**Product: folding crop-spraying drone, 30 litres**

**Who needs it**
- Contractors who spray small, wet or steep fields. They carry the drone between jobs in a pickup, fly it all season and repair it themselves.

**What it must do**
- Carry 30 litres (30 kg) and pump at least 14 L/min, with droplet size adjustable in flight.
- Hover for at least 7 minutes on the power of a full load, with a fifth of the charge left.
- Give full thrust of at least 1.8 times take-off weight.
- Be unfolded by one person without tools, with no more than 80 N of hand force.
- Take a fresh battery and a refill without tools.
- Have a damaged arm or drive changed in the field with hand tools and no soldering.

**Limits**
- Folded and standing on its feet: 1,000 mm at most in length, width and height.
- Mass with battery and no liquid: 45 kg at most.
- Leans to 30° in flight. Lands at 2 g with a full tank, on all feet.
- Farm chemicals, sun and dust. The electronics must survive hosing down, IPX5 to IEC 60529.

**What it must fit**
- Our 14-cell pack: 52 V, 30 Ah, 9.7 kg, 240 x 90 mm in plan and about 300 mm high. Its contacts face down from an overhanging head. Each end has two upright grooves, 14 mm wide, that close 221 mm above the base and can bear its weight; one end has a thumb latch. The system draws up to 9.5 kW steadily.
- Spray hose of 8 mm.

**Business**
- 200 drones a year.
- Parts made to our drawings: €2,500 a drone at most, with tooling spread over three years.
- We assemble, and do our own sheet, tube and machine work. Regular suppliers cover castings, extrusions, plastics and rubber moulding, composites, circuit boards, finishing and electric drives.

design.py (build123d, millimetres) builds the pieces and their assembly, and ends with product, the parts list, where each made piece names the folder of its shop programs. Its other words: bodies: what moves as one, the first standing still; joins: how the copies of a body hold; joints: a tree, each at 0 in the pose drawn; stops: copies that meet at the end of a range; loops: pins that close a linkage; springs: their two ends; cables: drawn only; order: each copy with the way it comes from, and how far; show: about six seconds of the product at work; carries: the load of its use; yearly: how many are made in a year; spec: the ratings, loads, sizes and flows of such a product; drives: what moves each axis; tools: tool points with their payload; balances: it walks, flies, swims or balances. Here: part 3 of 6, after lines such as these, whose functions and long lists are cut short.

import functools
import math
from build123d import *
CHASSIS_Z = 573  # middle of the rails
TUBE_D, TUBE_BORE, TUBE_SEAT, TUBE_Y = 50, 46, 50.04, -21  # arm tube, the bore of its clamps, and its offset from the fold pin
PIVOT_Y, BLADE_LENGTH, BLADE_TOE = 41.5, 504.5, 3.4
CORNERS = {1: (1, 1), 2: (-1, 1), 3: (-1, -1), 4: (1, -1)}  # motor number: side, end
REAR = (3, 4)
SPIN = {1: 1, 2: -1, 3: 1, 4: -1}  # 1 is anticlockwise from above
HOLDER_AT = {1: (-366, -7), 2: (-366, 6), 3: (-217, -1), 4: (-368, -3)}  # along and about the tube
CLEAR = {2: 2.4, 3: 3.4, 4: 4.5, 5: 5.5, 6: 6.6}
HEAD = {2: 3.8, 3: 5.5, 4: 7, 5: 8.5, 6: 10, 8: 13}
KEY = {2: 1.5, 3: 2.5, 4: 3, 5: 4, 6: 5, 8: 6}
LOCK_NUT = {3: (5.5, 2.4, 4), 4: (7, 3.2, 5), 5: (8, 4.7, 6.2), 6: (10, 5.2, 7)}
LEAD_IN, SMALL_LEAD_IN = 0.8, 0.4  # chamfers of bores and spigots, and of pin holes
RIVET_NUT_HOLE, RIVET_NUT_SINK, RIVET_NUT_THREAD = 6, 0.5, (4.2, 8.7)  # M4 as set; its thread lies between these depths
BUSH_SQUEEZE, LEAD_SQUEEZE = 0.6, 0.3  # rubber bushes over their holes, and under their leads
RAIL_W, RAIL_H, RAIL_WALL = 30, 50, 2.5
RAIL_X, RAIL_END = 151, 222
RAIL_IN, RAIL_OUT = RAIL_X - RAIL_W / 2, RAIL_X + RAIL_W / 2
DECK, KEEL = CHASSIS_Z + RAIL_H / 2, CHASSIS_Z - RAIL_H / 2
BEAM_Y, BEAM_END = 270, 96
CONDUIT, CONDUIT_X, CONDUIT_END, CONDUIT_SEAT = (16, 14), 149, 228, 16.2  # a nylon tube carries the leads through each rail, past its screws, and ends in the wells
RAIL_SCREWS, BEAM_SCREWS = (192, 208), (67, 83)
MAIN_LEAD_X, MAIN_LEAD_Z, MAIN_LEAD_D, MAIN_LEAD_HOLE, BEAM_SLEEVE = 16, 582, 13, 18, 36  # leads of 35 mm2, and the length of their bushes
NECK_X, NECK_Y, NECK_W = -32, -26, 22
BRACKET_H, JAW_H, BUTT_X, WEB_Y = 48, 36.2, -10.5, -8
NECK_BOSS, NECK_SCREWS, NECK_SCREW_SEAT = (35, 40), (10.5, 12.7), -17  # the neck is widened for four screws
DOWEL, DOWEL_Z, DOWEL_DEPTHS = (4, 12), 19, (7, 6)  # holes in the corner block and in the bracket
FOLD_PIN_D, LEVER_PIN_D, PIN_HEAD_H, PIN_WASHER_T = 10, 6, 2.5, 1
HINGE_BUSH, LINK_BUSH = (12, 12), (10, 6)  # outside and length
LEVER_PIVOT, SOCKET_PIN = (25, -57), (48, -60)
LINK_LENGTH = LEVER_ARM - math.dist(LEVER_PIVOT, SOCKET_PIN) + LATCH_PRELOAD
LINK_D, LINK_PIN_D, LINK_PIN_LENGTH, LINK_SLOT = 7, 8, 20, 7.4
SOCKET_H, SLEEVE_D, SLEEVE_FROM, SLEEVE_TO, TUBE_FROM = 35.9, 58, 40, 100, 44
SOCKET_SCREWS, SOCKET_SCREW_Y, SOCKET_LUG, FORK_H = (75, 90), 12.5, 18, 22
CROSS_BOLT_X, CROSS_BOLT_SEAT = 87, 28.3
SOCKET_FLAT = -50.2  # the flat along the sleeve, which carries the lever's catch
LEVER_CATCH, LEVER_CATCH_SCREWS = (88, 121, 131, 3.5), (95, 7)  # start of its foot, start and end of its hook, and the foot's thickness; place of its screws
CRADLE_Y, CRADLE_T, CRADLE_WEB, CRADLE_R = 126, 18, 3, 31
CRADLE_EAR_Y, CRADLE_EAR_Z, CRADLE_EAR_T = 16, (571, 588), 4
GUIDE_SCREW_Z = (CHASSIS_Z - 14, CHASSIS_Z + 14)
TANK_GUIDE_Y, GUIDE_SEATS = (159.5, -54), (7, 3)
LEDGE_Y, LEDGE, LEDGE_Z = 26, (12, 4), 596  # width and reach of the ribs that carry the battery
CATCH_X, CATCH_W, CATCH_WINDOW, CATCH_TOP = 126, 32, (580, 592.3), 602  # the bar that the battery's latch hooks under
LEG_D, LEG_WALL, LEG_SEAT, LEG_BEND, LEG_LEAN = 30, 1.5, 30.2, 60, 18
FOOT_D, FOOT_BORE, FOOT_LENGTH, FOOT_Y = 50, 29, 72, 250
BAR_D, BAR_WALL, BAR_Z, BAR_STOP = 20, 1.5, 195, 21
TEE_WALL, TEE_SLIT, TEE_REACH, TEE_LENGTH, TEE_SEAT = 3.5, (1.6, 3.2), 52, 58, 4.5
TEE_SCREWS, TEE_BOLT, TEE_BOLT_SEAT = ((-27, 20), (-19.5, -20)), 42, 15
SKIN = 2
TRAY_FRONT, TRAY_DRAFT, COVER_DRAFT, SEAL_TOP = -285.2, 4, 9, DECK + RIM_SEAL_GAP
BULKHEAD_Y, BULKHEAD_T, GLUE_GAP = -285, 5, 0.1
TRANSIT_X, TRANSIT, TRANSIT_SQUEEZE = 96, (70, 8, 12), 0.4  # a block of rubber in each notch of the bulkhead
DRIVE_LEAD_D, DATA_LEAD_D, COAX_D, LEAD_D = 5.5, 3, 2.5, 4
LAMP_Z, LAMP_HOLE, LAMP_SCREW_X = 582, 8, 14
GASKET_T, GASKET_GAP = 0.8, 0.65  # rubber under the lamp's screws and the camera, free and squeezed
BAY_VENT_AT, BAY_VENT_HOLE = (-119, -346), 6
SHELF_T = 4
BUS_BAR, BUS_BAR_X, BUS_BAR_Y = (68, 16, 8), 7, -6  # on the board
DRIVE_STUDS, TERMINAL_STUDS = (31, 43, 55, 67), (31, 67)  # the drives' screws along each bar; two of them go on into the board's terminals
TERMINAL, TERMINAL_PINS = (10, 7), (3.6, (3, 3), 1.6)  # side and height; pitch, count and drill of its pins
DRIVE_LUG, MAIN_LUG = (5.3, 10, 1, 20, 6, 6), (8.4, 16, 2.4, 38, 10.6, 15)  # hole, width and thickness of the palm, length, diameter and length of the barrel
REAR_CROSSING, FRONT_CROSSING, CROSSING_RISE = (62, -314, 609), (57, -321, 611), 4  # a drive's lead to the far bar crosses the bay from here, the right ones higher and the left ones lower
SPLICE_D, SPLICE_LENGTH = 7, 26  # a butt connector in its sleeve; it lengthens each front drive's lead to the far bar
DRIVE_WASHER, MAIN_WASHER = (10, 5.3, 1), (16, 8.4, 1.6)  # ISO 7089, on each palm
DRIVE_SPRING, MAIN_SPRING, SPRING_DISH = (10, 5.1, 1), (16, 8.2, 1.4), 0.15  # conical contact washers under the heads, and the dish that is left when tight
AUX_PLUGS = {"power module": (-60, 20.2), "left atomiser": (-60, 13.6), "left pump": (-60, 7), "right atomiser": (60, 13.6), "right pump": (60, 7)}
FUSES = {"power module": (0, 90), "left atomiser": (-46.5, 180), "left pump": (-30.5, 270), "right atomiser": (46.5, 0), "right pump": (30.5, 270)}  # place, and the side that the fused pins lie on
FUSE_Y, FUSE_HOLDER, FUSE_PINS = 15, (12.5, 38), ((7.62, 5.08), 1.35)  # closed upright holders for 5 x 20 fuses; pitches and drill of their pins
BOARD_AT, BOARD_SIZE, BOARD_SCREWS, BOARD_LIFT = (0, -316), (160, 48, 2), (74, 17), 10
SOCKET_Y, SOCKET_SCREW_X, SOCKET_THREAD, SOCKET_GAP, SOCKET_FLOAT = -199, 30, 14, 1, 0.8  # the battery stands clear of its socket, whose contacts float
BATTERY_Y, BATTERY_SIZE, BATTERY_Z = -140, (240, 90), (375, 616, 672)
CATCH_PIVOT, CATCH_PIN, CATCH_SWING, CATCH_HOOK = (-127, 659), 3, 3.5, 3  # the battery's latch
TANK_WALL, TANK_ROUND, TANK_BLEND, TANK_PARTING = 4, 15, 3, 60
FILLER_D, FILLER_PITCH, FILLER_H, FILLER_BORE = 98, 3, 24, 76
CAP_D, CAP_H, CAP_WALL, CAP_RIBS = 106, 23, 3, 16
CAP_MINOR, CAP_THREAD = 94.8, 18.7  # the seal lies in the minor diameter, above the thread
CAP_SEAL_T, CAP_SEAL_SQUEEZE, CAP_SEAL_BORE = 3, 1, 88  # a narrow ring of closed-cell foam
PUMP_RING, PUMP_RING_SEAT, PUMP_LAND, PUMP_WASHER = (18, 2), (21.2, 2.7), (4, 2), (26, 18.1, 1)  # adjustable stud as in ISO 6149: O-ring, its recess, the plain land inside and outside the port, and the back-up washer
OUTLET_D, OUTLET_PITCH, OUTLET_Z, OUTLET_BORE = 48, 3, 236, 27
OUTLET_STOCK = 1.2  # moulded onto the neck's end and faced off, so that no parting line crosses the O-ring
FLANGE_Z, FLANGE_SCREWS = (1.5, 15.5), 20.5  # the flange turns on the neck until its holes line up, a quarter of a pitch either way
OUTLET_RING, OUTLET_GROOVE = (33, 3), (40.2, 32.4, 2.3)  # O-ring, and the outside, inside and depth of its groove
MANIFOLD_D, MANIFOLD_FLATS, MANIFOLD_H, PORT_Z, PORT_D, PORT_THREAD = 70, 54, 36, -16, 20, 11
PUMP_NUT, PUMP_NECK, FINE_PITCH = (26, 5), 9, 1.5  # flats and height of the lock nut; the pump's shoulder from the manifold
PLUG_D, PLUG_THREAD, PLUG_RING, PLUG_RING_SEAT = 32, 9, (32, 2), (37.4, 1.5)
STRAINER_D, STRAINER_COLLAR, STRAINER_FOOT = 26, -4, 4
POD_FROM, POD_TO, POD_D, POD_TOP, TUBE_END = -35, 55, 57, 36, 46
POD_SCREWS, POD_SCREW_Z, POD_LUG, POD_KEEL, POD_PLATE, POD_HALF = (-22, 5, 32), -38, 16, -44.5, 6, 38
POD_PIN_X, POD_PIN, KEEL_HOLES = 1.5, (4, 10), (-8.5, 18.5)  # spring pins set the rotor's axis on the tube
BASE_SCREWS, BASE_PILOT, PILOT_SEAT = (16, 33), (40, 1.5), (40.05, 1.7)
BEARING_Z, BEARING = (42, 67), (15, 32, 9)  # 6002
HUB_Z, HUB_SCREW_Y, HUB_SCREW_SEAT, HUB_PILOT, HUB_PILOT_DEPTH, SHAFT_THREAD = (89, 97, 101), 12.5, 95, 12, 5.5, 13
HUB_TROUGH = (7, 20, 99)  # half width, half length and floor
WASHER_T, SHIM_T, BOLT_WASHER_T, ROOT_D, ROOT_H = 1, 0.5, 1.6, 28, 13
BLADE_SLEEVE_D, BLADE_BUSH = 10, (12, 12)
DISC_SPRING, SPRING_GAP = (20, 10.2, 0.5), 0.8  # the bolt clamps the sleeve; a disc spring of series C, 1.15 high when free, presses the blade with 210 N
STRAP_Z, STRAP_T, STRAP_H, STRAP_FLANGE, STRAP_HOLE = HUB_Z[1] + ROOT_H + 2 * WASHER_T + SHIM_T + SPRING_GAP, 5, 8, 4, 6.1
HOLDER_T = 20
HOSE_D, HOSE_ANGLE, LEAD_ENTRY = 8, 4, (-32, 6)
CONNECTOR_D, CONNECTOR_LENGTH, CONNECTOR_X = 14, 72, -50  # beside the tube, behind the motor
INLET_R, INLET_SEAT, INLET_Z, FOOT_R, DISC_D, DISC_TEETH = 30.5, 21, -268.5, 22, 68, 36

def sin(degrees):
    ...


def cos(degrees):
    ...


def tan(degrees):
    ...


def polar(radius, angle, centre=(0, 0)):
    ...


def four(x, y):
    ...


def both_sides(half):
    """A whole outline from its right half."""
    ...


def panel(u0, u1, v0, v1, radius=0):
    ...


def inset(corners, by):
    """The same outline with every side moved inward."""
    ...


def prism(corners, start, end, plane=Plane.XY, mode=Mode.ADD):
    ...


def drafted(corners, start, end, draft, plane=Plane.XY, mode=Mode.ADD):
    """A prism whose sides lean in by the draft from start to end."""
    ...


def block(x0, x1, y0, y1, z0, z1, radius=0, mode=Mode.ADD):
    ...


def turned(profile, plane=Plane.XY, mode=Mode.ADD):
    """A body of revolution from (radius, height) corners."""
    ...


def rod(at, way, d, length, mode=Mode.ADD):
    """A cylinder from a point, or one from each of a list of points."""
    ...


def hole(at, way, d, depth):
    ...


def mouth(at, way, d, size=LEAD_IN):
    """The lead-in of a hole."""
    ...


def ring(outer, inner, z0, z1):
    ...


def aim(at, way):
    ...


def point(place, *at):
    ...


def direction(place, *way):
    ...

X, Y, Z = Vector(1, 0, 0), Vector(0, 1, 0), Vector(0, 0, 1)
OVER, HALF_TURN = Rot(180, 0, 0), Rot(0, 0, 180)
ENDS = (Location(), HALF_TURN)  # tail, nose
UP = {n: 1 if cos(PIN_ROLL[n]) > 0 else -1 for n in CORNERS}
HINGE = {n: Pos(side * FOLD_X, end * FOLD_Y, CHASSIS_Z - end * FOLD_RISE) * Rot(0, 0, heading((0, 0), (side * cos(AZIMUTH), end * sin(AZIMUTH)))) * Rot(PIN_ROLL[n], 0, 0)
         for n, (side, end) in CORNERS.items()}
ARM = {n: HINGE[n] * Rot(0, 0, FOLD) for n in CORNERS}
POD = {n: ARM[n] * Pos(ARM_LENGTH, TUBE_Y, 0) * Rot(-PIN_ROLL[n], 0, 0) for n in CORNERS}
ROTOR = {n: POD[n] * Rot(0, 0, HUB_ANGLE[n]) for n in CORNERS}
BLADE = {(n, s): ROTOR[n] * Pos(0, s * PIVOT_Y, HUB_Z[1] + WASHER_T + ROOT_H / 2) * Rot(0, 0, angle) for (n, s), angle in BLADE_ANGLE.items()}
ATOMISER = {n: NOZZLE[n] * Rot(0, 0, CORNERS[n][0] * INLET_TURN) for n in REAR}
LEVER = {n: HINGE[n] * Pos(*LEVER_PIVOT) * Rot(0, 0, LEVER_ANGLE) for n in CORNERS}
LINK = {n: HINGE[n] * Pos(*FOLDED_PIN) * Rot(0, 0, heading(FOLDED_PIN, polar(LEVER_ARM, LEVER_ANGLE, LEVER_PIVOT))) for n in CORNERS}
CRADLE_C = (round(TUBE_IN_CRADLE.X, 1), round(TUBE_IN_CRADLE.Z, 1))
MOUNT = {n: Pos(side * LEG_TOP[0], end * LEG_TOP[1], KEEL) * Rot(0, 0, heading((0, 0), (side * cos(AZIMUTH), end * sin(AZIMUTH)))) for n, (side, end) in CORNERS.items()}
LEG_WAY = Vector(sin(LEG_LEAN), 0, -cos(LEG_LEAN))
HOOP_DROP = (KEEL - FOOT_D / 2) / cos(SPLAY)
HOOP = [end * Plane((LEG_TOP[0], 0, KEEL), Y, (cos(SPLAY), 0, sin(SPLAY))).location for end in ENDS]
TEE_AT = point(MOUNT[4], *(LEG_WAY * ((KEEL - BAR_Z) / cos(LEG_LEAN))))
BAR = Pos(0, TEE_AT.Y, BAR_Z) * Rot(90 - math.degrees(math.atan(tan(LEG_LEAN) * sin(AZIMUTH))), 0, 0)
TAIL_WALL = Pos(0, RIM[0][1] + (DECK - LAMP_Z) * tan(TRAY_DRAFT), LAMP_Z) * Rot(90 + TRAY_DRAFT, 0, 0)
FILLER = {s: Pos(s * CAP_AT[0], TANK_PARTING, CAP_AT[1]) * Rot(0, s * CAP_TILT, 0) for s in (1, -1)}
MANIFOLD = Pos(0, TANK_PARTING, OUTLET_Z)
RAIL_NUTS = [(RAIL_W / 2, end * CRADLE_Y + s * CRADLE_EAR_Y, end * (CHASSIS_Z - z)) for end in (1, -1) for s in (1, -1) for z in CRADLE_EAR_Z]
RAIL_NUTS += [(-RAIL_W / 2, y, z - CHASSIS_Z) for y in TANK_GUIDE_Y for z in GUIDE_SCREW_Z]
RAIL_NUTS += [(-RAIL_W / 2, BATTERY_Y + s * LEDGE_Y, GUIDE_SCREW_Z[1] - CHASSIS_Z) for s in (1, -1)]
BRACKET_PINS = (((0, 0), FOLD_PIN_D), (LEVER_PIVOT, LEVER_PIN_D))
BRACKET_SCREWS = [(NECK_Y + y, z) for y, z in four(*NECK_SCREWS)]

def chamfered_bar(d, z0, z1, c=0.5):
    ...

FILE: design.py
TERMINALS = [(s * x, BUS_BAR_Y) for s in (1, -1) for x in TERMINAL_STUDS]
FUSE_AT = {use: Pos(x, FUSE_Y, 0) * Rot(0, 0, turn) for use, (x, turn) in FUSES.items()}


def make_board():
    w, d, t = BOARD_SIZE
    with BuildPart() as board:
        block(-w / 2, w / 2, -d / 2, d / 2, 0, t, 3)
        with Locations(*four(*BOARD_SCREWS)):
            Hole(1.6)
        for spots, pitch, count, drill in ((AUX_PLUGS.values(), 5, (2, 1), 1.8), (TERMINALS, *TERMINAL_PINS)):  # plated holes of the plugs and terminals
            with Locations(*spots), GridLocations(pitch, pitch, *count):
                Hole(drill / 2)
        with Locations(*FUSE_AT.values()), GridLocations(*FUSE_PINS[0], 2, 2):
            Hole(FUSE_PINS[1] / 2)
    return board.part


def make_fuse_holder():
    """No live metal is bare; a quarter turn of the cap brings the fuse out upward."""
    d, height = FUSE_HOLDER
    with BuildPart() as holder:
        turned([(0, 0), (d / 2, 0), (d / 2, height - 3), (d / 2 - 1, height - 3), (d / 2 - 1, height, 0.5), (0, height)])
        block(-4, 4, -0.6, 0.6, height - 1.5, height, mode=Mode.SUBTRACT)
    return holder.part


def make_bus_bar():
    """One pole: the battery's lead and the four drives' leads are bolted to it, so that their current stays off the board."""
    length, w, t = BUS_BAR
    with BuildPart() as bar:
        block(BUS_BAR_X, BUS_BAR_X + length, -w / 2, w / 2, 0, t)
        hole((MAIN_LEAD_X, 0, 0), Z, 8, t)
        for x in DRIVE_STUDS:
            hole((x, 0, 0), Z, CLEAR[5] if x in TERMINAL_STUDS else 5, t)
    return bar.part


def make_terminal():
    side, height = TERMINAL
    with BuildPart() as terminal:
        block(-side / 2, side / 2, -side / 2, side / 2, 0, height, 1)
        Hole(2.5)
    return terminal.part


def make_splice():
    """The sleeve is shrunk down onto the lead at both ends."""
    neck = DRIVE_LEAD_D / 2 + 0.4
    with BuildPart() as splice:
        turned([(0, 0), (neck, 0), (SPLICE_D / 2, 5), (SPLICE_D / 2, SPLICE_LENGTH - 5), (neck, SPLICE_LENGTH), (0, SPLICE_LENGTH)])
    return splice.part


def make_lug(bore, width, palm, length, tube, barrel):
    """A crimped ring terminal; its barrel points to +x."""
    end = length - width / 2
    with BuildPart() as lug:
        prism([(-width / 2, -width / 2, width / 2), (width / 2, -width / 2), (width / 2, width / 2), (-width / 2, width / 2, width / 2)], 0, palm)
        Hole(bore / 2)
        with BuildSketch(Plane.YZ.offset(width / 2)), Locations((0, palm / 2)):
            RectangleRounded(width, palm, 0.2 * palm)
        with BuildSketch(Plane.YZ.offset(end - barrel)) as throat, Locations((0, tube / 2)):
            RectangleRounded(tube, tube, 0.45 * tube)
        loft()
        extrude(Plane.YZ.offset(end - barrel) * throat.sketch_local, amount=barrel)
    return lug.part


LAMP_BOARD, LAMP_PADS = (38, 18, 1.6), (8.5, 4.2)  # place and pitch of the pads for 5 V, ground and lamp line


def make_lamp_board():
    w, d, t = LAMP_BOARD
    with BuildPart() as board:
        block(-w / 2, w / 2, -d / 2, d / 2, 0, t, 2)
        with Locations((LAMP_SCREW_X, 0), (-LAMP_SCREW_X, 0)):
            Hole(1.1)
    return board.part


def make_module(w, d, h):
    """A potted electronics module with a stepped lid."""
    with BuildPart() as module:
        block(-w / 2, w / 2, -d / 2, d / 2, 0, h - 1, 2)
        block(1 - w / 2, w / 2 - 1, 1 - d / 2, d / 2 - 1, h - 1, h, 1)
    return module.part


def make_camera_gasket():
    with BuildPart() as gasket:
        block(-24, 24, -10, 10, 0, GASKET_T, 5)
        Hole(LAMP_HOLE / 2)
        with Locations((LAMP_SCREW_X, 0), (-LAMP_SCREW_X, 0)):
            Hole(CLEAR[2] / 2)
    return gasket.part


def make_camera():
    with BuildPart() as camera:
        prism(both_sides([(30, -17, 5), (52, -10, 5), (52, 10, 5), (30, 15, 5)]), 0, 22)
        for x, d in ((0, 16), (35, 20), (-35, 20)):
            rod((x, 0, 22), Z, d, 3)
        for s in (1, -1):
            hole((s * LAMP_SCREW_X, 0, 0), Z, 2, 8)
    return camera.part


# ---------------------------------------------------------------- battery
# The blades stand on the airframe and are dead without the pack. The pack's contacts lie behind narrow slots, and stay off until the short pin, which makes last, is home
BLADE_PITCH, BLADE_SIZE, BLADE_TIP = 10, (3, 14, 21), 1  # thickness, width and length in the pack, and the chamfer that finds the slot
BLADE_PINS = [s * MAIN_LEAD_X + x for s in (1, -1) for x in (-BLADE_PITCH / 2, BLADE_PITCH / 2)]
SOCKET_TOP, CONTACT_TOP = BATTERY_Z[1] - SOCKET_GAP, BATTERY_Z[1] - 5
POLE, CONTACT_RECESS, CONTACT_H, THROAT_PLAY = (20, 18), 4, 21, 0.3  # plan of a pole's block; the insulation under the pack's contacts, their height, and its slots' play
DATA_AT, DATA_PITCH, DATA_PIN, DATA_COLLAR, DATA_SLEEVE = -35, 7, (2, 34), (4, 14, 3), (4, 11)  # diameter and length of a pin; diameter, place and height of its collar; its contact in the pack
DATA_FEET, DATA_ENTRY = (593, 593, 593, 590), 580  # CAN high, CAN low, ground and the presence pin; height of their lead
DATA_PINS = [(DATA_AT + x, y, z) for (x, y), z in zip(four(DATA_PITCH / 2, DATA_PITCH / 2), DATA_FEET)]
PLUG = Plane((0, SOCKET_Y - BATTERY_Y, BATTERY_Z[1]))  # the pack's mating face
CATCH_HALF, CATCH_HEEL = 16.5, 645

def make_battery():
    (w, d), (z0, z1, z2), (pivot_x, pivot_z) = (v / 2 for v in BATTERY_SIZE), BATTERY_Z, CATCH_PIVOT
    end, back, nose = w + 1.5, d + 1, d + 26
    with BuildPart() as battery:
        block(-w, w, -d, d, z0 + 4, z1, 5)
        block(-w + 17, w - 17, -d, 1.2 - d, z0 + 14, z1, mode=Mode.SUBTRACT)  # side panel between the corner pillars
        for x, y in four(w - 16, d - 12):
            block(x - 14, x + 14, y - 10, y + 10, z0, z0 + 4, 4)
        for x, y in four(w - 8.5, d):  # seam of the base
            block(x - 8.5, x + 8.5, y - 0.8, y + 0.8, z0 + 13.2, z0 + 14, mode=Mode.SUBTRACT)
        for x, y in four(w, LEDGE_Y):  # grooves whose ends stand on the guides' ribs
            block(x - LEDGE[1], x + LEDGE[1], y - LEDGE[0] / 2 - 1, y + LEDGE[0] / 2 + 1, z0, LEDGE_Z, mode=Mode.SUBTRACT)
        block(-end, end, -back, back, z1, z2, 4)
        for x, y in four(w - 3, d - 3):  # screw pockets at the lid's corners
            block(x - 7, x + 7, y - 7, y + 7, z1 + 25, z2, 3, Mode.SUBTRACT)
            rod((x, y, z1 + 25), Z, 6, 2)
            hole((x, y, z1 + 27), -Z, 2.8, 1.5)
        prism(panel(-73, 73, z1 - 10, z2 - 1, 5), back, back + 2.5, Plane.XZ)  # frame round the plug's housing
        prism(panel(-73, 73, z1 - 10, z1), d - 1.2, back + 2.5, Plane.XZ, Mode.SUBTRACT)
        prism(panel(-69.5, 69.5, z1 - 10, z2 - 3.5, 3), back, back + 2.5, Plane.XZ, Mode.SUBTRACT)
        prism(both_sides([(44, z1), (62, z1 + 13), (62, z1 + 26), (69, z1 + 30), (69, z2 - 4, 3)]), d, nose, Plane.XZ)
        prism([(-nose - 1, z2 - 16), (-nose - 1, z2), (-d - 5, z2), (-d - 5, z2 - 4)], -70, 70, Plane.YZ, Mode.SUBTRACT)
        prism([(-nose, z1), (-nose - 2, z1), (-nose - 2, z1 + 23), (-nose - 0.5, z2 - 17.6), (-nose, z2 - 17.6)], -26, 26, Plane.YZ)  # fuse door, its upper seam and its finger recess
        prism(panel(-26.6, 26.6, z2 - 17.6, z2 - 17), nose - 1, nose + 1, Plane.XZ, Mode.SUBTRACT)
        prism(both_sides([(17, z2 - 24), (22, z2 - 17)]), nose - 2, nose + 2, Plane.XZ, Mode.SUBTRACT)
        for s in (1, -1):
            block(s * 75, s * 103, -13, 15, z2, z2 + 9, 2)
            block(s * 76, s * 100, -10, 12, z2 + 9, z2 + 9.5, 1)
            block(s * 75, s * 95, -9, 11, z2 + 1, z2 + 7, mode=Mode.SUBTRACT)
            prism(panel(s * 62.5, s * 69.5, z1 + 4, z1 + 25, 3), d - 14, back, Plane.XZ, Mode.SUBTRACT)  # air inlets
            prism(panel(s * 26, s * 26.6, z1, z2 - 17), nose - 1, nose + 1, Plane.XZ, Mode.SUBTRACT)  # the door's seams, hinge tabs and screws
            prism(panel(s * 27, s * 34.5, z1 + 10, z1 + 23, 1.5), nose, nose + 1, Plane.XZ)
            rod((s * 30.5, -nose, z1 + 13), -Y, 5, 2.2)
            hole((s * 30.5, -nose - 2.2, z1 + 13), Y, 2, 1)
            hole((s * 65.5, -back - 3, z2 - 9), -Y, 10, 26)  # corner screws of the housing
            rod((s * 64.5, -back - 3, z2 - 9), -Y, 5, 2)
            prism(panel(s * 99, s * 99.8, z1, z1 + 25), back - 0.6, back, Plane.XZ, Mode.SUBTRACT)  # seams of the corner guard and of the side panel
            prism(panel(s * 99, s * (w - 10), z1 + 24.2, z1 + 25), back - 0.6, back, Plane.XZ, Mode.SUBTRACT)
            prism(panel(s * (w - 17.8), s * (w - 17), z0 + 14, z1), d - 1.8, d, Plane.XZ, Mode.SUBTRACT)
            prism([(-end, z2 - 1), (-134, z2 - 1, 2), (-134, pivot_z - 6, 6), (-end, z1 + 16)], s * (CATCH_HALF + 0.5), s * (CATCH_HALF + 4.5), Plane.XZ)  # cheek of the latch
            hole((pivot_x, s * (CATCH_HALF + 4.5), pivot_z), -Y * s, CATCH_PIN, 1.5)
        rod((pivot_x, -CATCH_HALF - 1, pivot_z), Y, CATCH_PIN, 2 * CATCH_HALF + 2)
        block(end, end + 2.5, -14, -2, z2 - 22, z2 - 14)  # cap of the service port
        block(-40, 40, 19, 37, z2, z2 + 0.6, 2)  # switch and charge lamps
        rod((-24, 28, z2), Z, 12, 1.5)
        with Locations((10, 28, z2 + 0.6)), GridLocations(10, 0, 4, 1):
            Box(1.5, 5, 0.8)
        for x in BLADE_PINS:
            blade_slot(x, THROAT_PLAY, 0, CONTACT_RECESS, PLUG)
        for x in (MAIN_LEAD_X, -MAIN_LEAD_X):
            prism(panel(x - POLE[0] / 2, x + POLE[0] / 2, -POLE[1] / 2, POLE[1] / 2), CONTACT_RECESS, CONTACT_RECESS + CONTACT_H, PLUG, Mode.SUBTRACT)
        for at in (PLUG.from_local_coords((x, y, 0)) for x, y, _ in DATA_PINS):
            hole(at, Z, DATA_PIN[0] + 2 * THROAT_PLAY, CONTACT_RECESS)
            mouth(at, Z, DATA_PIN[0] + 2 * THROAT_PLAY)
            hole(at + Z * CONTACT_RECESS, Z, *DATA_SLEEVE)
    return battery.part


def make_battery_latch():
    """Sprung shut inside the unit. A thumb on its top swings the hook out from under the guide's bar; the hook's ramp rides over that bar on the way in."""
    (x, z), end, top = CATCH_PIVOT, -BATTERY_SIZE[0] / 2 - 1.5, BATTERY_Z[2] - 1
    pad, shank, hook = end - (top - z) * sin(CATCH_SWING), -CATCH_X - 0.3, CATCH_WINDOW[1] - 0.3
    with BuildPart() as latch:
        prism([(-132.5, top, 4), (pad, top), (end - 2, z), (end, CATCH_HEEL), (shank, 636), (shank - 4, 636), (-132.5, z - 4, 6)], -CATCH_HALF, CATCH_HALF, Plane.XZ)
        prism([(shank, 636), (shank, hook), (CATCH_HOOK - CATCH_X, hook), (CATCH_HOOK - CATCH_X, hook - 1.5), (shank, hook - 8), (shank - 4, hook - 8), (shank - 4, 636)], -11, 11, Plane.XZ)
        hole((x, -CATCH_HALF, z), Y, CATCH_PIN + 0.1, 2 * CATCH_HALF)
    return latch.part


def blade_slot(x, play, start, end, plane=Plane.XY, funnel=BLADE_TIP):
    """A slot for one blade, with a funnel at its start."""
    slot = panel(x - BLADE_SIZE[0] / 2 - play, x + BLADE_SIZE[0] / 2 + play, -BLADE_SIZE[1] / 2 - play, BLADE_SIZE[1] / 2 + play)
    prism(slot, start, end, plane, Mode.SUBTRACT)
    if funnel:
        drafted(slot, start + funnel, start, -45, plane, Mode.SUBTRACT)


def make_battery_contact():
    """One pole: it takes two blades. The sprung louvres in its slots aren't drawn."""
    with BuildPart() as contact:
        block(-POLE[0] / 2, POLE[0] / 2, -POLE[1] / 2, POLE[1] / 2, 0, CONTACT_H)
        for s in (1, -1):
            blade_slot(s * BLADE_PITCH / 2, 0.04, 0, CONTACT_H - 2, funnel=0.5)
    return contact.part


def make_socket_contact():
    """One pole: two blades on a floating block, which takes its lead behind."""
    (t, w, length), z = BLADE_SIZE, BATTERY_Z[1]
    with BuildPart() as contact:
        block(-POLE[0] / 2, POLE[0] / 2, -POLE[1] / 2, POLE[1] / 2, MAIN_LEAD_Z - 8, CONTACT_TOP)
        for x in (BLADE_PITCH / 2, -BLADE_PITCH / 2):
            section = panel(x - t / 2, x + t / 2, -w / 2, w / 2)
            prism(section, CONTACT_TOP, z + length - BLADE_TIP)
            drafted(section, z + length - BLADE_TIP, z + length, 45)
        rod((0, 0, MAIN_LEAD_Z), -Y, MAIN_LUG[4], 12)
    return contact.part


def make_data_pin():
    (d, length), (collar, z, height) = DATA_PIN, DATA_COLLAR
    with BuildPart() as pin:
        turned(chamfered_bar(d, 0, length, 0.6))
        rod((0, 0, z), Z, collar, height)
    return pin.part


def make_data_contact():
    """Its sprung leaves aren't drawn."""
    with BuildPart() as contact:
        rod((0, 0, 0), Z, *DATA_SLEEVE)
        hole((0, 0, 0), Z, DATA_PIN[0] + 0.04, DATA_SLEEVE[1] - 2)
        mouth((0, 0, 0), Z, DATA_PIN[0], SMALL_LEAD_IN)
    return contact.part


def make_battery_handle():
    z = BATTERY_Z[2]
    with BuildPart() as handle:
        with BuildSketch(Plane.XZ.offset(-1)):
            with BuildLine():
                for lift in (1, 7):
                    ThreePointArc((-75, z + lift), (0, z + 20 + lift), (75, z + lift))
                for s in (1, -1):
                    Polyline((s * 75, z + 1), (s * 95, z + 1), (s * 95, z + 7), (s * 75, z + 7))
            make_face()
        extrude(amount=10, both=True)
        with BuildSketch(Plane.XZ.offset(-1)):  # the grip's panel lies between two beads
            with BuildLine():
                for lift in (6.2, 9):
                    ThreePointArc((-72, z + lift + 1.5), (0, z + 20 + lift), (72, z + lift + 1.5))
                for s in (1, -1):
                    Line((s * 72, z + 7.7), (s * 72, z + 10.5))
            make_face()
        extrude(amount=7, both=True, mode=Mode.SUBTRACT)
    return handle.part


def make_battery_socket():
    with BuildPart() as socket:
        block(-43, 43, -12, 12, KEEL, SOCKET_TOP, 3)
        for x in BLADE_PINS:
            blade_slot(x, SOCKET_FLOAT, CONTACT_TOP, SOCKET_TOP, funnel=0)
        for x, y, z in DATA_PINS:
            hole((x, y, z), Z, DATA_PIN[0] + 2 * SOCKET_FLOAT, SOCKET_TOP - z)
            hole((x, y, z + DATA_COLLAR[1]), Z, DATA_COLLAR[0] + 2 * SOCKET_FLOAT, DATA_COLLAR[2])
        block(DATA_AT - 6, DATA_AT + 6, -9, 7, DATA_ENTRY - 3, max(DATA_FEET) + 2, 1, Mode.SUBTRACT)  # room for the pins' wires
        hole((DATA_AT, 0, DATA_ENTRY), -Y, DATA_LEAD_D, 12)
        for s in (1, -1):
            w, d = (size / 2 + SOCKET_FLOAT for size in POLE)
            block(s * MAIN_LEAD_X - w, s * MAIN_LEAD_X + w, -d, d, MAIN_LEAD_Z - 8, CONTACT_TOP, mode=Mode.SUBTRACT)
            hole((s * MAIN_LEAD_X, 0, MAIN_LEAD_Z), -Y, MAIN_LEAD_D + 2 * SOCKET_FLOAT, 12)
            hole((s * SOCKET_SCREW_X, 0, KEEL), Z, 5, SOCKET_THREAD)
            rod((s * 37.5, -12, SOCKET_TOP - 4), -Y, 5, 1.5)  # screws of its case
    return socket.part


# ---------------------------------------------------------------- tank
def swelling(points):
    """A rounded body that stands TANK_ROUND outside its corner points."""
    with BuildPart(mode=Mode.PRIVATE) as lump:
        ConvexPolyhedron(points)
        offset(amount=TANK_ROUND, kind=Kind.ARC)
    return lump.part


def mirrored(points):
    return points + [(-x, y, z) for x, y, z in points]


TANK_TRUNK = mirrored([(98, -62, 305), (102, -62, 660), (86, -46, 699), (84, -26, 712), (88, 60, 722), (117, -40, 660), (118, 60, 660), (117, 145, 660), (88, 191, 660), (80, 170, 715),
                       (86, 191, 305), (108, -42, 300), (110, 60, 292), (108, 145, 300), (22, 60, 272), (22, 40, 274), (22, 80, 274)])
TANK_CROWN = mirrored([(84, 50, 741), (84, 60, 742), (82, 150, 740), (86, 20, 700), (84, 172, 700)])
TANK_SHOULDER = [(100, -65, 613), (130, -65, 613), (160, -30, 613), (164, 60, 613), (158, 150, 613), (120, 189, 613), (100, 189, 613), (100, -65, 650), (130, -65, 645), (162, -26, 650), (97, -50, 705), (136, -48, 680),
                 (165, 60, 675), (96, 60, 739), (90, 60, 746), (88, 152, 746), (156, 150, 665), (118, 189, 650), (98, 189, 680)]
TANK_FOOT = mirrored([(86, -158, 358), (74, -152, 336), (92, -50, 358), (80, -50, 312)])  # 2 under the battery, which keeps the tank down


def blend_in(form, lump, radius):
    add(lump)
    fillet(form.edges(Select.NEW).sort_by(lambda crease: tuple(round(v, 2) for v in crease @ 0.5)), radius)


@functools.cache
def tank_body():
    with BuildPart(mode=Mode.PRIVATE) as body:
        add(swelling(TANK_TRUNK))
        for points in (TANK_FOOT, TANK_SHOULDER, [(-x, y, z) for x, y, z in TANK_SHOULDER], TANK_CROWN):
            blend_in(body, swelling(points), TANK_BLEND)
    return body.part


def tank_form(by):
    """The tank's outside, or with the wall's thickness its inside."""
    necks = [Solid.make_cylinder(FILLER_D / 2 - by, FILLER_H + 14 - by, Plane(place).offset(-14)) for place in FILLER.values()]
    necks.append(Solid.make_cylinder(OUTLET_D / 2 - by, 45 + OUTLET_STOCK, Plane((0, TANK_PARTING, OUTLET_Z - OUTLET_STOCK + by))))
    with BuildPart() as form:
        add(tank_body())
        if by:
            offset(amount=-by, kind=Kind.ARC)
        for neck in necks:  # the melt rounds the inside of each rim
            blend_in(form, neck.fillet(TANK_WALL / 2, neck.edges().filter_by(GeomType.CIRCLE)) if by else neck, TANK_BLEND + by)
    return form.part


def make_tank():
    with BuildPart() as tank:
        add(tank_form(0))
        add(tank_form(TANK_WALL), mode=Mode.SUBTRACT)
        for place in FILLER.values():
            hole(point(place, 0, 0, FILLER_H), direction(place, 0, 0, -1), FILLER_BORE, TANK_WALL + 2)
        hole((0, TANK_PARTING, OUTLET_Z), -Z, 2 * OUTLET_D, 2 * OUTLET_STOCK)
        hole((0, TANK_PARTING, OUTLET_Z), Z, OUTLET_BORE, TANK_WALL + 2)
    return tank.part


VENT_D = 6


def make_filler_cap(threaded=True):
    r = CAP_D / 2
    bore = [(FILLER_D / 2, CAP_THREAD), (FILLER_D / 2, 0)] if threaded else [(CAP_MINOR / 2 + 0.2, 0)]
    with BuildPart() as cap:
        turned([(r + 2, 0), (r + 1.97, 2.5), (r - 0.4, 2.5), (r - 1, CAP_H, 2), (0, CAP_H), (0, CAP_H - CAP_WALL),
                (CAP_MINOR / 2, CAP_H - CAP_WALL), (CAP_MINOR / 2, CAP_THREAD), *bore])
        rib = drafted(panel(r - 2.5, r + 1.7, -1.4, 1.4), 2.5, CAP_H - 1, 1, mode=Mode.PRIVATE)
        with PolarLocations(0, CAP_RIBS):
            add(rib)
        Hole(VENT_D / 2)
    return cap.part


def make_cap_vent():
    r = (VENT_D + BUSH_SQUEEZE) / 2
    with BuildPart() as vent:
        prism([(-20, -3, 2), (20, -3, 2), (20, 3, 2), (-20, 3, 2)], 0, 1.5)
        for x in (-18, 18):
            rod((x, 0, 0), Z, 11, 2)
        turned([(0, 0), (r, 0), (r, -CAP_WALL), (r + 0.4, -CAP_WALL), (2, -CAP_WALL - 3), (0, -CAP_WALL - 3)])
    return vent.part


def make_ring(outer, inner, height):
    with BuildPart() as part:
        turned(ring(outer, inner, 0, height))
    return part.part


def make_cap_seal():
    return make_ring(CAP_MINOR + 1, CAP_SEAL_BORE, CAP_SEAL_T)


FLANGE_SHAPE, FLANGE_HOLES = ring(MANIFOLD_D, OUTLET_D, *FLANGE_Z), four(FLANGE_SCREWS, FLANGE_SCREWS)


def make_outlet_flange():
    """Screwed loosely on the neck; four screws draw the manifold against the neck's end, at any heading."""
    with BuildPart() as flange:
        turned(FLANGE_SHAPE)
        with Locations(*FLANGE_HOLES):
            Hole(2)
    return flange.part


CHAMBER = PLUG_D - FINE_PITCH
MANIFOLD_OUTSIDE = [(MANIFOLD_D / 2 - 1, -MANIFOLD_H), (MANIFOLD_D / 2, 1 - MANIFOLD_H), (MANIFOLD_D / 2, -1), (MANIFOLD_D / 2 - 1, 0)]
MANIFOLD_INSIDE = [(OUTLET_BORE / 2, 0), (OUTLET_BORE / 2, STRAINER_COLLAR), (CHAMBER / 2, STRAINER_COLLAR), (CHAMBER / 2, PLUG_THREAD + 1 - MANIFOLD_H), (PLUG_D / 2, PLUG_THREAD + 1 - MANIFOLD_H),
                   (PLUG_D / 2, PLUG_RING_SEAT[1] - MANIFOLD_H), (PLUG_RING_SEAT[0] / 2, PLUG_RING_SEAT[1] - MANIFOLD_H), (PLUG_RING_SEAT[0] / 2, -MANIFOLD_H)]


def make_manifold():
    with BuildPart() as manifold:
        turned(MANIFOLD_OUTSIDE + MANIFOLD_INSIDE)
        turned(ring(*OUTLET_GROOVE[:2], -OUTLET_GROOVE[2], 0), mode=Mode.SUBTRACT)
        for s in (1, -1):
            block(s * MANIFOLD_FLATS / 2, s * MANIFOLD_D, -MANIFOLD_D, MANIFOLD_D, -MANIFOLD_H, 0, mode=Mode.SUBTRACT)
            hole((s * MANIFOLD_FLATS / 2, 0, PORT_Z), -X * s, *PUMP_RING_SEAT)
            mouth((s * MANIFOLD_FLATS / 2, 0, PORT_Z), -X * s, PUMP_RING_SEAT[0], SMALL_LEAD_IN)
        hole((-MANIFOLD_D, 0, PORT_Z), X, PORT_D, 2 * MANIFOLD_D)
        with Locations(*FLANGE_HOLES):
            Hole(CLEAR[4] / 2)
    return manifold.part


def make_drain_plug():
    """Unscrewed by hand, it drains the tank and brings the strainer out with it."""
    with BuildPart() as plug:
        turned([(0, -11), (20, -11), (21, -10), (21, 0), (PLUG_D / 2, 0), (PLUG_D / 2, PLUG_THREAD), (STRAINER_D / 2, PLUG_THREAD), (STRAINER_D / 2, PLUG_THREAD - STRAINER_FOOT), (0, PLUG_THREAD - STRAINER_FOOT)])
        hole([(*polar(22.5, 30 * k), -11) for k in range(12)], Z, 6, 8)
    return plug.part


def make_strainer():
    """It stands up into the tank; the 50 mesh over its upper windows isn't drawn."""
    r, foot, collar = STRAINER_D / 2, PLUG_THREAD - STRAINER_FOOT - MANIFOLD_H, STRAINER_COLLAR - 0.2
    with BuildPart() as strainer:
        turned([(0, 42), (r, 42, 2), (r, collar), (15, collar), (15, collar - 2), (r, collar - 2), (r, foot), (r - 1.5, foot), (r - 1.5, 40.5), (0, 40.5)])
        for plane in (Plane.XZ, Plane.YZ):
            for z0, z1 in ((4, 38), (PORT_Z - 8, PORT_Z + 8)):
                prism(panel(-7, 7, z0, z1, 2), -STRAINER_D, STRAINER_D, plane, Mode.SUBTRACT)
    return strainer.part


STUD_END, STUD_LAND = -PUMP_NECK - PORT_THREAD, (-PUMP_NECK - PUMP_LAND[0], -PUMP_NECK + PUMP_LAND[1])


def make_pump():
    """It is screwed in until its outlet points forward. The O-ring seals on the plain land between its threads, and the nut shuts the washer down on the recess."""
    r, land, (low, high) = PORT_D / 2, PUMP_RING[0] / 2, STUD_LAND
    with BuildPart() as pump:
        turned([(6, STUD_END), (r - LEAD_IN, STUD_END), (r, STUD_END + LEAD_IN), (r, low), (land, low), (land, high), (r, high), (r, 0), (17, 0), (17, 8), (27, 10), (27, 30), (24, 31), (24, 82, 4), (0, 82), (0, 24), (6, 24)])
        rod((0, 0, 20), Y, 14, 42)
        hole((0, 0, 20), Y, 8, 42)
    return pump.part


METER_PORTS, METER_INLET = (14, 100, MANIFOLD_H + PORT_Z), (MANIFOLD_FLATS / 2 + PUMP_NECK + 20, 88)  # outlets: each side, along, height; inlets, in line with the pumps


def make_flowmeter():
    (x, y, z), (across, along) = METER_PORTS, METER_INLET
    with BuildPart() as meter:
        block(-27, 27, 15, 50, -3, 0, 4)
        hole((0, 0, 0), -Z, 47, 3)
        block(-28, 28, 40, y, -3, z + 9, 5)
        block(-across - 8, across + 8, along - 7, along + 7, z - 7.5, z + 7.5, 3)
        for s in (1, -1):
            hole((s * FLANGE_SCREWS, FLANGE_SCREWS, 0), -Z, CLEAR[4], 3)
            rod((s * across, along, z), -Y, 13, 18)
            rod((s * x, y, z), Y, 14, 12)
            hole((s * across, along + 4.5, z), -Y, HOSE_D, 22.5)
            hole((s * x, along, z), X * s, 7, across - x)
            hole((s * x, along - 4.5, z), Y, HOSE_D, y + 16.5 - along)
    return meter.part


# ---------------------------------------------------------------- standard parts
def key_socket(across, top, depth):
    prism([polar(across / math.sqrt(3), a) for a in range(0, 360, 60)], top - depth, top, mode=Mode.SUBTRACT)


def make_cap_screw(size, length):
    r, c = HEAD[size] / 2, size / 10
    with BuildPart() as screw:
        turned([(0, -length), (size / 2 - c, -length), (size / 2, c - length), (size / 2, 0), (r, 0), (r, size - c), (r - c, size), (0, size)])
        key_socket(KEY[size], size, 0.55 * size)
    return screw.part


def make_button_screw(size, length):
    r, h, c = min(0.95 * size, 5.25), 0.55 * size, size / 10
    with BuildPart() as screw:
        turned([(0, -length), (size / 2 - c, -length), (size / 2, c - length), (size / 2, 0), (r, 0), (r, 0.15 * h), (0.72 * r, 0.75 * h, size / 2), (0.42 * r, h), (0, h)])
        key_socket(0.62 * size, h, 0.6 * h)
    return screw.part


def make_hexagon(across, bore, height, crown=0):
    with BuildPart() as nut:
        prism([polar(across / math.sqrt(3), a) for a in range(0, 360, 60)], 0, height)
        if crown:
            rod((0, 0, height), Z, 0.92 * across, crown - height)
        Hole(bore / 2)
    return nut.part


def make_lock_nut(size):
    across, height, crown = LOCK_NUT[size]
    return make_hexagon(across, size, height, crown)


def make_grommet(hole_d, bore):
    r, flange = hole_d / 2, 1.8
    with BuildPart() as grommet:
        turned([(bore / 2, -flange), (r + 2, -flange), (r + 2, 0), (r, 0), (r, SKIN), (r + 2, SKIN), (r + 2, SKIN + flange), (bore / 2, SKIN + flange)])
    return grommet.part


def make_bay_vent():
    """Its membrane isn't drawn."""
    r, flange = BAY_VENT_HOLE / 2, 1.8
    with BuildPart() as vent:
        turned([(0, -flange), (r + 2, -flange), (r + 2, 0), (r, 0), (r, SKIN), (r + 1, SKIN), (r, SKIN + flange), (2, SKIN + flange), (2, -1), (0, -1)])
    return vent.part


def make_tray_plug():
    with BuildPart() as plug:
        turned(chamfered_bar(MAIN_LEAD_HOLE + BUSH_SQUEEZE, 0, 10, 1))
    return plug.part


def make_dowel():
    with BuildPart() as dowel:
        turned(chamfered_bar(DOWEL[0] + 0.01, 0, DOWEL[1], 0.4))  # m6
    return dowel.part


def make_spring_pin():
    d, length = POD_PIN
    with BuildPart() as pin:
        turned(ring(d + 0.04, 0.6 * d, -length, 0))
        block(0, d, -0.2, 0.2, -length, 0, mode=Mode.SUBTRACT)
    return pin.part


def make_disc_spring(outer, inner, t, height):
    """As it sits, with its rim up."""
    with BuildPart() as spring:
        turned([(inner / 2, 0), (outer / 2, height - t), (outer / 2, height), (inner / 2, t)])
    return spring.part


def make_rivet_nut():
    """Drawn without the collar that setting folds up behind the wall."""
    r, (start, end) = RIVET_NUT_HOLE / 2, RIVET_NUT_THREAD
    with BuildPart() as nut:
        turned([(2.35, 0), (r + RIVET_NUT_SINK, 0), (r, -RIVET_NUT_SINK), (r, 0.4 - end), (r - 0.4, -end), (2, -end), (2, -start), (2.35, -start)])
    return nut.part


def make_o_ring(bore, cord):
    with BuildPart() as o_ring:
        Torus((bore + cord) / 2, cord / 2)
    return o_ring.part


def make_led():
    with BuildPart() as led:
        turned([(0, 0), (2.9, 0), (2.9, 1), (2.5, 1), (2.5, 8.6, 2.4), (0, 8.6)])
    return led.part


def make_cable_tie(d, lead):
    """Drawn round a tube of diameter d and a lead that lies on its +x side."""
    with BuildPart() as tie:
        for grow, mode in ((1.2, Mode.ADD), (0, Mode.SUBTRACT)):
            r, small = d / 2 + grow, lead / 2 + 0.3 + grow
            angle = math.degrees(math.acos((r - small) / (d / 2 + lead / 2 + 0.3)))
            prism([(r / cos(angle), 0, small), (-r, r / tan(angle / 2), r), (-r, -r / tan(angle / 2), r)], -2, 2, mode=mode)
        block(-3, 3, d / 2 + 0.8, d / 2 + 5, -3, 3)
    return tie.part


def make_rail_tie():
    """Drawn round the rail and the hose and leads under it."""
    w, h = RAIL_W / 2, RAIL_H / 2
    loop = [(w, h), (-w, h), (-w, -h), (-11, -h - 6), (5, -h - HOSE_D - 2, 5), (w - 3, -h - HOSE_D), (w, -h)]
    with BuildPart() as tie:
        prism(inset(loop, -1.2), -2, 2, Plane.XZ)
        prism(loop, -2, 2, Plane.XZ, Mode.SUBTRACT)
        block(w + 0.8, w + 5, -3, 3, 8, 14)
    return tie.part


def make_set_screw(size, length):
    with BuildPart() as screw:
        turned(chamfered_bar(size, -length, 0, 0.35))
        key_socket(size / 2, 0, length / 2)
    return screw.part


# ---------------------------------------------------------------- where the copies go
def arms(places):
    return [place for n in CORNERS for place in places(n)]


def nozzles(places):
    return [place for n in REAR for place in places(n)]


def ends(*places):
    return [end * place for end in ENDS for place in places]


def head_up(n, x, y):
    return Pos(x, y, 0) * (Location() if UP[n] > 0 else OVER)


def beside(n, x, radius):
    """A point under an arm, where the hose runs."""
    return point(POD[n], x, *polar(radius, 270 - HOSE_ANGLE * CORNERS[n][0]))


def on_leg(n, along, angle, radius=LEG_D / 2 + LEAD_D / 2 + 0.3):
    """A point beside a leg: at angle 0 on its inner side, at 90 toward its end of the aircraft."""
    down, (side, end) = direction(MOUNT[n], *LEG_WAY), CORNERS[n]
    outward = down.cross(X).normalized() * -end
    inward = outward.cross(down) * (side * end)
    return MOUNT[n].position + down * along + (inward * cos(angle) + outward * sin(angle)) * radius


def on_bar(x, angle, radius=BAR_D / 2 + LEAD_D / 2 + 0.3):
    return Vector(x, TEE_AT.Y - radius * cos(angle), BAR_Z + radius * sin(angle))


TUBE_TIES, LEG_TIES, BAR_TIES, RAIL_TIE_Y = ((3, -345), (4, -345), (4, -515)), (125, 332), ((146, 30), (78, -10)), -82
FLIP = Pos(0, 0, CHASSIS_Z) * OVER * Pos(0, 0, -CHASSIS_Z)  # the front of the chassis is its tail, turned over
CRADLE = {4: Pos(0, -CRADLE_Y, 0), 3: Pos(0, -CRADLE_Y, 0) * HALF_TURN}
CRADLE |= {1: FLIP * CRADLE[4], 2: FLIP * CRADLE[3]}
LINER = {n: place * Pos(CRADLE_C[0], 0, CRADLE_C[1]) * Rot(90, 0, 0) for n, place in CRADLE.items()}
TEE = [Pos(s * TEE_AT.X, 0, 0) * BAR for s in (1, -1)]
TEE_HOLES = [(TEE[k] * Pos(s * x, y, 0), seat) for k, s in enumerate((1, -1)) for (x, y), seat in [(at, TEE_SEAT) for at in TEE_SCREWS] + [((-TEE_BOLT, 0), TEE_BOLT_SEAT)]]
BOARD = Pos(*BOARD_AT, KEEL + SKIN + BOARD_LIFT)
BUS = [BOARD * Pos(0, BUS_BAR_Y, BOARD_SIZE[2] + TERMINAL[1]) * turn for turn in ENDS]  # plus on the right, minus on the left
STUDS = {(s, x): BUS[0] * Pos(s * x, 0, BUS_BAR[2]) for s in (1, -1) for x in (MAIN_LEAD_X, *DRIVE_STUDS)}
MAIN_STUDS, SMALL_STUDS = ([stud for (_, x), stud in STUDS.items() if x in spots] for spots in ((MAIN_LEAD_X,), DRIVE_STUDS))
MAIN_SEAT, DRIVE_SEAT = (lug[2] + washer[2] + spring[2] + SPRING_DISH for lug, washer, spring in ((MAIN_LUG, MAIN_WASHER, MAIN_SPRING), (DRIVE_LUG, DRIVE_WASHER, DRIVE_SPRING)))
CROSSING = {n: aim((side * x, y, z + side * CROSSING_RISE), X * -side) for n, (side, _) in CORNERS.items() for x, y, z in [REAR_CROSSING if n in REAR else FRONT_CROSSING]}
TRANSIT_AT = [Pos(s * TRANSIT_X, BULKHEAD_Y, SEAL_TOP) * turn for s, turn in zip((1, -1), ENDS)]
FEET = [hoop * Plane((s * FOOT_Y, -HOOP_DROP, 0), Y, -X).location for hoop in HOOP for s in (1, -1)]
LAMP_BOARD_AT = TAIL_WALL * Pos(0, 0, -SKIN - 4 - LAMP_BOARD[2])
CONNECTOR = {n: POD[n] * aim((CONNECTOR_X, -(TUBE_D + CONNECTOR_D) / 2 - 0.3, 0), X) for n in REAR}
ELBOW = {n: ATOMISER[n] * Pos(-INLET_R, 0, INLET_Z) for n in REAR}
BATTERY = Pos(0, BATTERY_Y, 0)
PORTS = [MANIFOLD * Pos(s * MANIFOLD_FLATS / 2, 0, PORT_Z) * Rot(0, s * 90, 0) for s in (1, -1)]
PUMP = [port * Pos(0, 0, PUMP_NECK) for port in PORTS]
METER = MANIFOLD * Pos(0, 0, -MANIFOLD_H)
MODULES = {"Flight controller": (1, (0, -316), (72, 46, 20)), "RTK unit": (1, (-108, -314), (46, 40, 18)), "Radio receiver": (1, (106, -312), (42, 34, 14)),
           "Power module": (0, (-108, -314), (46, 40, 18)), "CAN hub": (0, (106, -312), (42, 34, 14))}

PLACES = {
    "Side rail": [Pos(RAIL_X, 0, CHASSIS_Z)],
    "Side rail left": [Pos(-RAIL_X, 0, CHASSIS_Z)],
    "Rail conduit": [aim((s * CONDUIT_X, -CONDUIT_END, CHASSIS_Z), Y) for s in (1, -1)],
    "End beam": ends(Pos(0, -BEAM_Y, CHASSIS_Z) * Rot(0, 0, 90)),
    "Corner block": [FLIP * Pos(0, 0, CHASSIS_Z), Pos(0, 0, CHASSIS_Z)],
    "Corner block left": [FLIP * Pos(0, 0, CHASSIS_Z), Pos(0, 0, CHASSIS_Z)],
    "Rail screw": [aim((x, y, CHASSIS_Z + s * RAIL_H / 2), Z * s) for s in (1, -1) for along in RAIL_SCREWS for x, y in four(RAIL_X, along)],

    "Rivet nut": [aim((side * (RAIL_X + x), y, CHASSIS_Z + z), X * side * x) for side in (1, -1) for x, y, z in RAIL_NUTS],
    "Beam screw": [Pos(x, y, DECK) for along in BEAM_SCREWS for x, y in four(along, BEAM_Y)],
    "Shelf screw": [aim((x, y, KEEL - SHELF_T), -Z) for along in BEAM_SCREWS for x, y in four(along, BEAM_Y)],
    "Shelf": [Pos(0, 0, KEEL - SHELF_T)],
    "Nose shelf": [HALF_TURN * Pos(0, 0, KEEL - SHELF_T)],
    "Cradle": arms(lambda n: [CRADLE[n]]),
    "Cradle liner": nozzles(lambda n: [LINER[n]]),
    "Cradle liner front": [LINER[n] for n in CORNERS if n not in REAR],
    "Cradle screw": arms(lambda n: [CRADLE[n] * aim((RAIL_OUT + CRADLE_EAR_T - 0.1, s * CRADLE_EAR_Y, z), X) for s in (1, -1) for z in CRADLE_EAR_Z]),
    "Battery guide": [BATTERY * end for end in ENDS],
    "Battery guide screw": [BATTERY * end * aim((RAIL_IN - GUIDE_SEATS[0], s * LEDGE_Y, GUIDE_SCREW_Z[1]), -X) for end in ENDS for s in (1, -1)],
    "Tank guide": [Pos(0, y, 0) * turn for y, pair in zip(TANK_GUIDE_Y, ((Location(), FLIP * HALF_TURN), (FLIP, HALF_TURN))) for turn in pair],
    "Tank guide screw": [Pos(0, y, 0) * end * aim((RAIL_IN - GUIDE_SEATS[1], 0, z), -X) for y in TANK_GUIDE_Y for end in ENDS for z in GUIDE_SCREW_Z],
    "Hinge bracket": arms(lambda n: [HINGE[n]]),
    "Bracket dowel": arms(lambda n: [HINGE[n] * aim((NECK_X - DOWEL_DEPTHS[0], NECK_Y, s * DOWEL_Z), X) for s in (1, -1)]),
    "Bracket screw": arms(lambda n: [HINGE[n] * aim((NECK_SCREW_SEAT, y, z), X) for y, z in BRACKET_SCREWS]),
    "Hinge sleeve": arms(lambda n: [HINGE[n] * aim((BUTT_X - 0.5, NECK_Y, 0), -X)]),
    "Beam sleeve": [aim((s * MAIN_LEAD_X, RAIL_W / 2 - BEAM_Y, MAIN_LEAD_Z), -Y) for s in (1, -1)],
    "Fold pin": arms(lambda n: [HINGE[n] * head_up(n, 0, 0) * Pos(0, 0, BRACKET_H / 2)]),
    "Lever pin": arms(lambda n: [HINGE[n] * head_up(n, *LEVER_PIVOT) * Pos(0, 0, BRACKET_H / 2)]),
    "Pin washer": arms(lambda n: [HINGE[n] * head_up(n, *at) * OVER * Pos(0, 0, BRACKET_H / 2) for at, _ in BRACKET_PINS]),
    "Pin screw": arms(lambda n: [HINGE[n] * head_up(n, *at) * OVER * Pos(0, 0, BRACKET_H / 2 + PIN_WASHER_T) for at, _ in BRACKET_PINS]),
    "Latch lever": arms(lambda n: [LEVER[n]]),
    "Lever spring": arms(lambda n: [LEVER[n]]),
    "Link stud": arms(lambda n: [LINK[n] * Rot(0, 90, 0)]),
    "Link eye": arms(lambda n: [LINK[n] * Rot(0, 90, 0)]),
    "Link eye fine": arms(lambda n: [LINK[n] * Pos(LINK_LENGTH, 0, 0) * Rot(0, -90, 0)]),
    "Link pin": arms(lambda n: [LINK[n] * Pos(x, 0, 0) for x in (0, LINK_LENGTH)]),
    "Arm socket": arms(lambda n: [ARM[n]]),
    "Socket liner": arms(lambda n: [ARM[n]]),
    "Hinge bush": arms(lambda n: [ARM[n] * Pos(0, 0, z) for z in (SOCKET_H / 2 - HINGE_BUSH[1], -SOCKET_H / 2)]),
    "Link bush": arms(lambda n: [ARM[n] * Pos(*SOCKET_PIN, z) for z in (LINK_SLOT / 2, -LINK_SLOT / 2 - LINK_BUSH[1])]),
    "Socket screw": arms(lambda n: [ARM[n] * aim((x, SOCKET_SCREW_Y, -SOCKET_LUG / 2), -Z) for x in SOCKET_SCREWS]),
    "Lever catch": arms(lambda n: [ARM[n]]),
    "Catch screw": arms(lambda n: [ARM[n] * aim((LEVER_CATCH_SCREWS[0], SOCKET_FLAT - LEVER_CATCH[3], s * LEVER_CATCH_SCREWS[1]), -Y) for s in (1, -1)]),
    "Cross bolt": arms(lambda n: [ARM[n] * head_up(n, CROSS_BOLT_X, TUBE_Y) * Pos(0, 0, CROSS_BOLT_SEAT)]),
    "Cross nut": arms(lambda n: [ARM[n] * head_up(n, CROSS_BOLT_X, TUBE_Y) * OVER * Pos(0, 0, CROSS_BOLT_SEAT)]),
    "Arm tube": [ARM[n] * head_up(n, 0, TUBE_Y) for n, (side, _) in CORNERS.items() if side > 0],
    "Arm tube left": [ARM[n] * head_up(n, 0, TUBE_Y) for n, (side, _) in CORNERS.items() if side < 0],
    "Tube tie": [Plane(point(POD[n], x, 0, 0), beside(n, x, 1) - point(POD[n], x, 0, 0), direction(POD[n], 1, 0, 0)).location for n, x in TUBE_TIES],
    "Blade holder": arms(lambda n: [POD[n] * Pos(HOLDER_AT[n][0], 0, 0) * Rot(HOLDER_AT[n][1], 0, 0) * Plane((0, 0, 0), Y * (-1 if n in (1, 3) else 1), X * (-1 if n in (1, 3) else 1)).location * Pos(0, 0, -HOLDER_T / 2)]),
    "Motor mount": arms(lambda n: [POD[n]]),
    "Mount pin": arms(lambda n: [POD[n] * aim((POD_PIN_X, s * (POD_D / 2 - 0.2), 0), Y * s) for s in (1, -1)]),
    "Mount screw": arms(lambda n: [POD[n] * aim((x, -POD_LUG / 2, POD_SCREW_Z), -Y) for x in POD_SCREWS[2 * (n in REAR):]]),
    "Motor base": arms(lambda n: [POD[n]]),
    "Base screw": arms(lambda n: [POD[n] * aim((x, y, POD_TOP - 6), -Z) for x, y in four(*BASE_SCREWS)]),
    "Stator": arms(lambda n: [POD[n]]),
    "Winding": arms(lambda n: [POD[n]]),
    "Bearing outer ring": arms(lambda n: [POD[n] * Pos(0, 0, z) for z in BEARING_Z]),
    "Bearing inner ring": arms(lambda n: [ROTOR[n] * Pos(0, 0, z) for z in BEARING_Z]),
    "Bearing spacer": arms(lambda n: [ROTOR[n]]),
    "Rotor shaft": arms(lambda n: [ROTOR[n]]),
    "Thrust washer": arms(lambda n: [ROTOR[n] * Pos(0, 0, BEARING_Z[0] - 1.6)]),
    "Thrust screw": arms(lambda n: [ROTOR[n] * aim((0, 0, BEARING_Z[0] - 1.6), -Z)]),
    "Magnet ring": arms(lambda n: [ROTOR[n]]),
    "Bell": arms(lambda n: [ROTOR[n]]),
    "Propeller hub": arms(lambda n: [ROTOR[n]]),
    "Hub screw": arms(lambda n: [ROTOR[n] * Pos(0, s * HUB_SCREW_Y, HUB_SCREW_SEAT) for s in (1, -1)]),
    "Centre screw": arms(lambda n: [ROTOR[n] * Pos(0, 0, HUB_TROUGH[2])]),
    "Blade": [place for (n, s), place in BLADE.items() if SPIN[n] > 0],
    "Blade clockwise": [place for (n, s), place in BLADE.items() if SPIN[n] < 0],
    "Blade bush": [place * Pos(0, 0, -BLADE_BUSH[1] / 2) for place in BLADE.values()],
    "Blade sleeve": arms(lambda n: [ROTOR[n] * Pos(0, s * PIVOT_Y, 0) for s in (1, -1)]),
    "Friction washer": arms(lambda n: [ROTOR[n] * Pos(0, s * PIVOT_Y, z) for z in (HUB_Z[1], HUB_Z[1] + WASHER_T + ROOT_H) for s in (1, -1)]),
    "Blade shim": arms(lambda n: [ROTOR[n] * Pos(0, s * PIVOT_Y, STRAP_Z - SPRING_GAP - SHIM_T) for s in (1, -1)]),
    "Disc spring": arms(lambda n: [ROTOR[n] * Pos(0, s * PIVOT_Y, STRAP_Z - SPRING_GAP) for s in (1, -1)]),
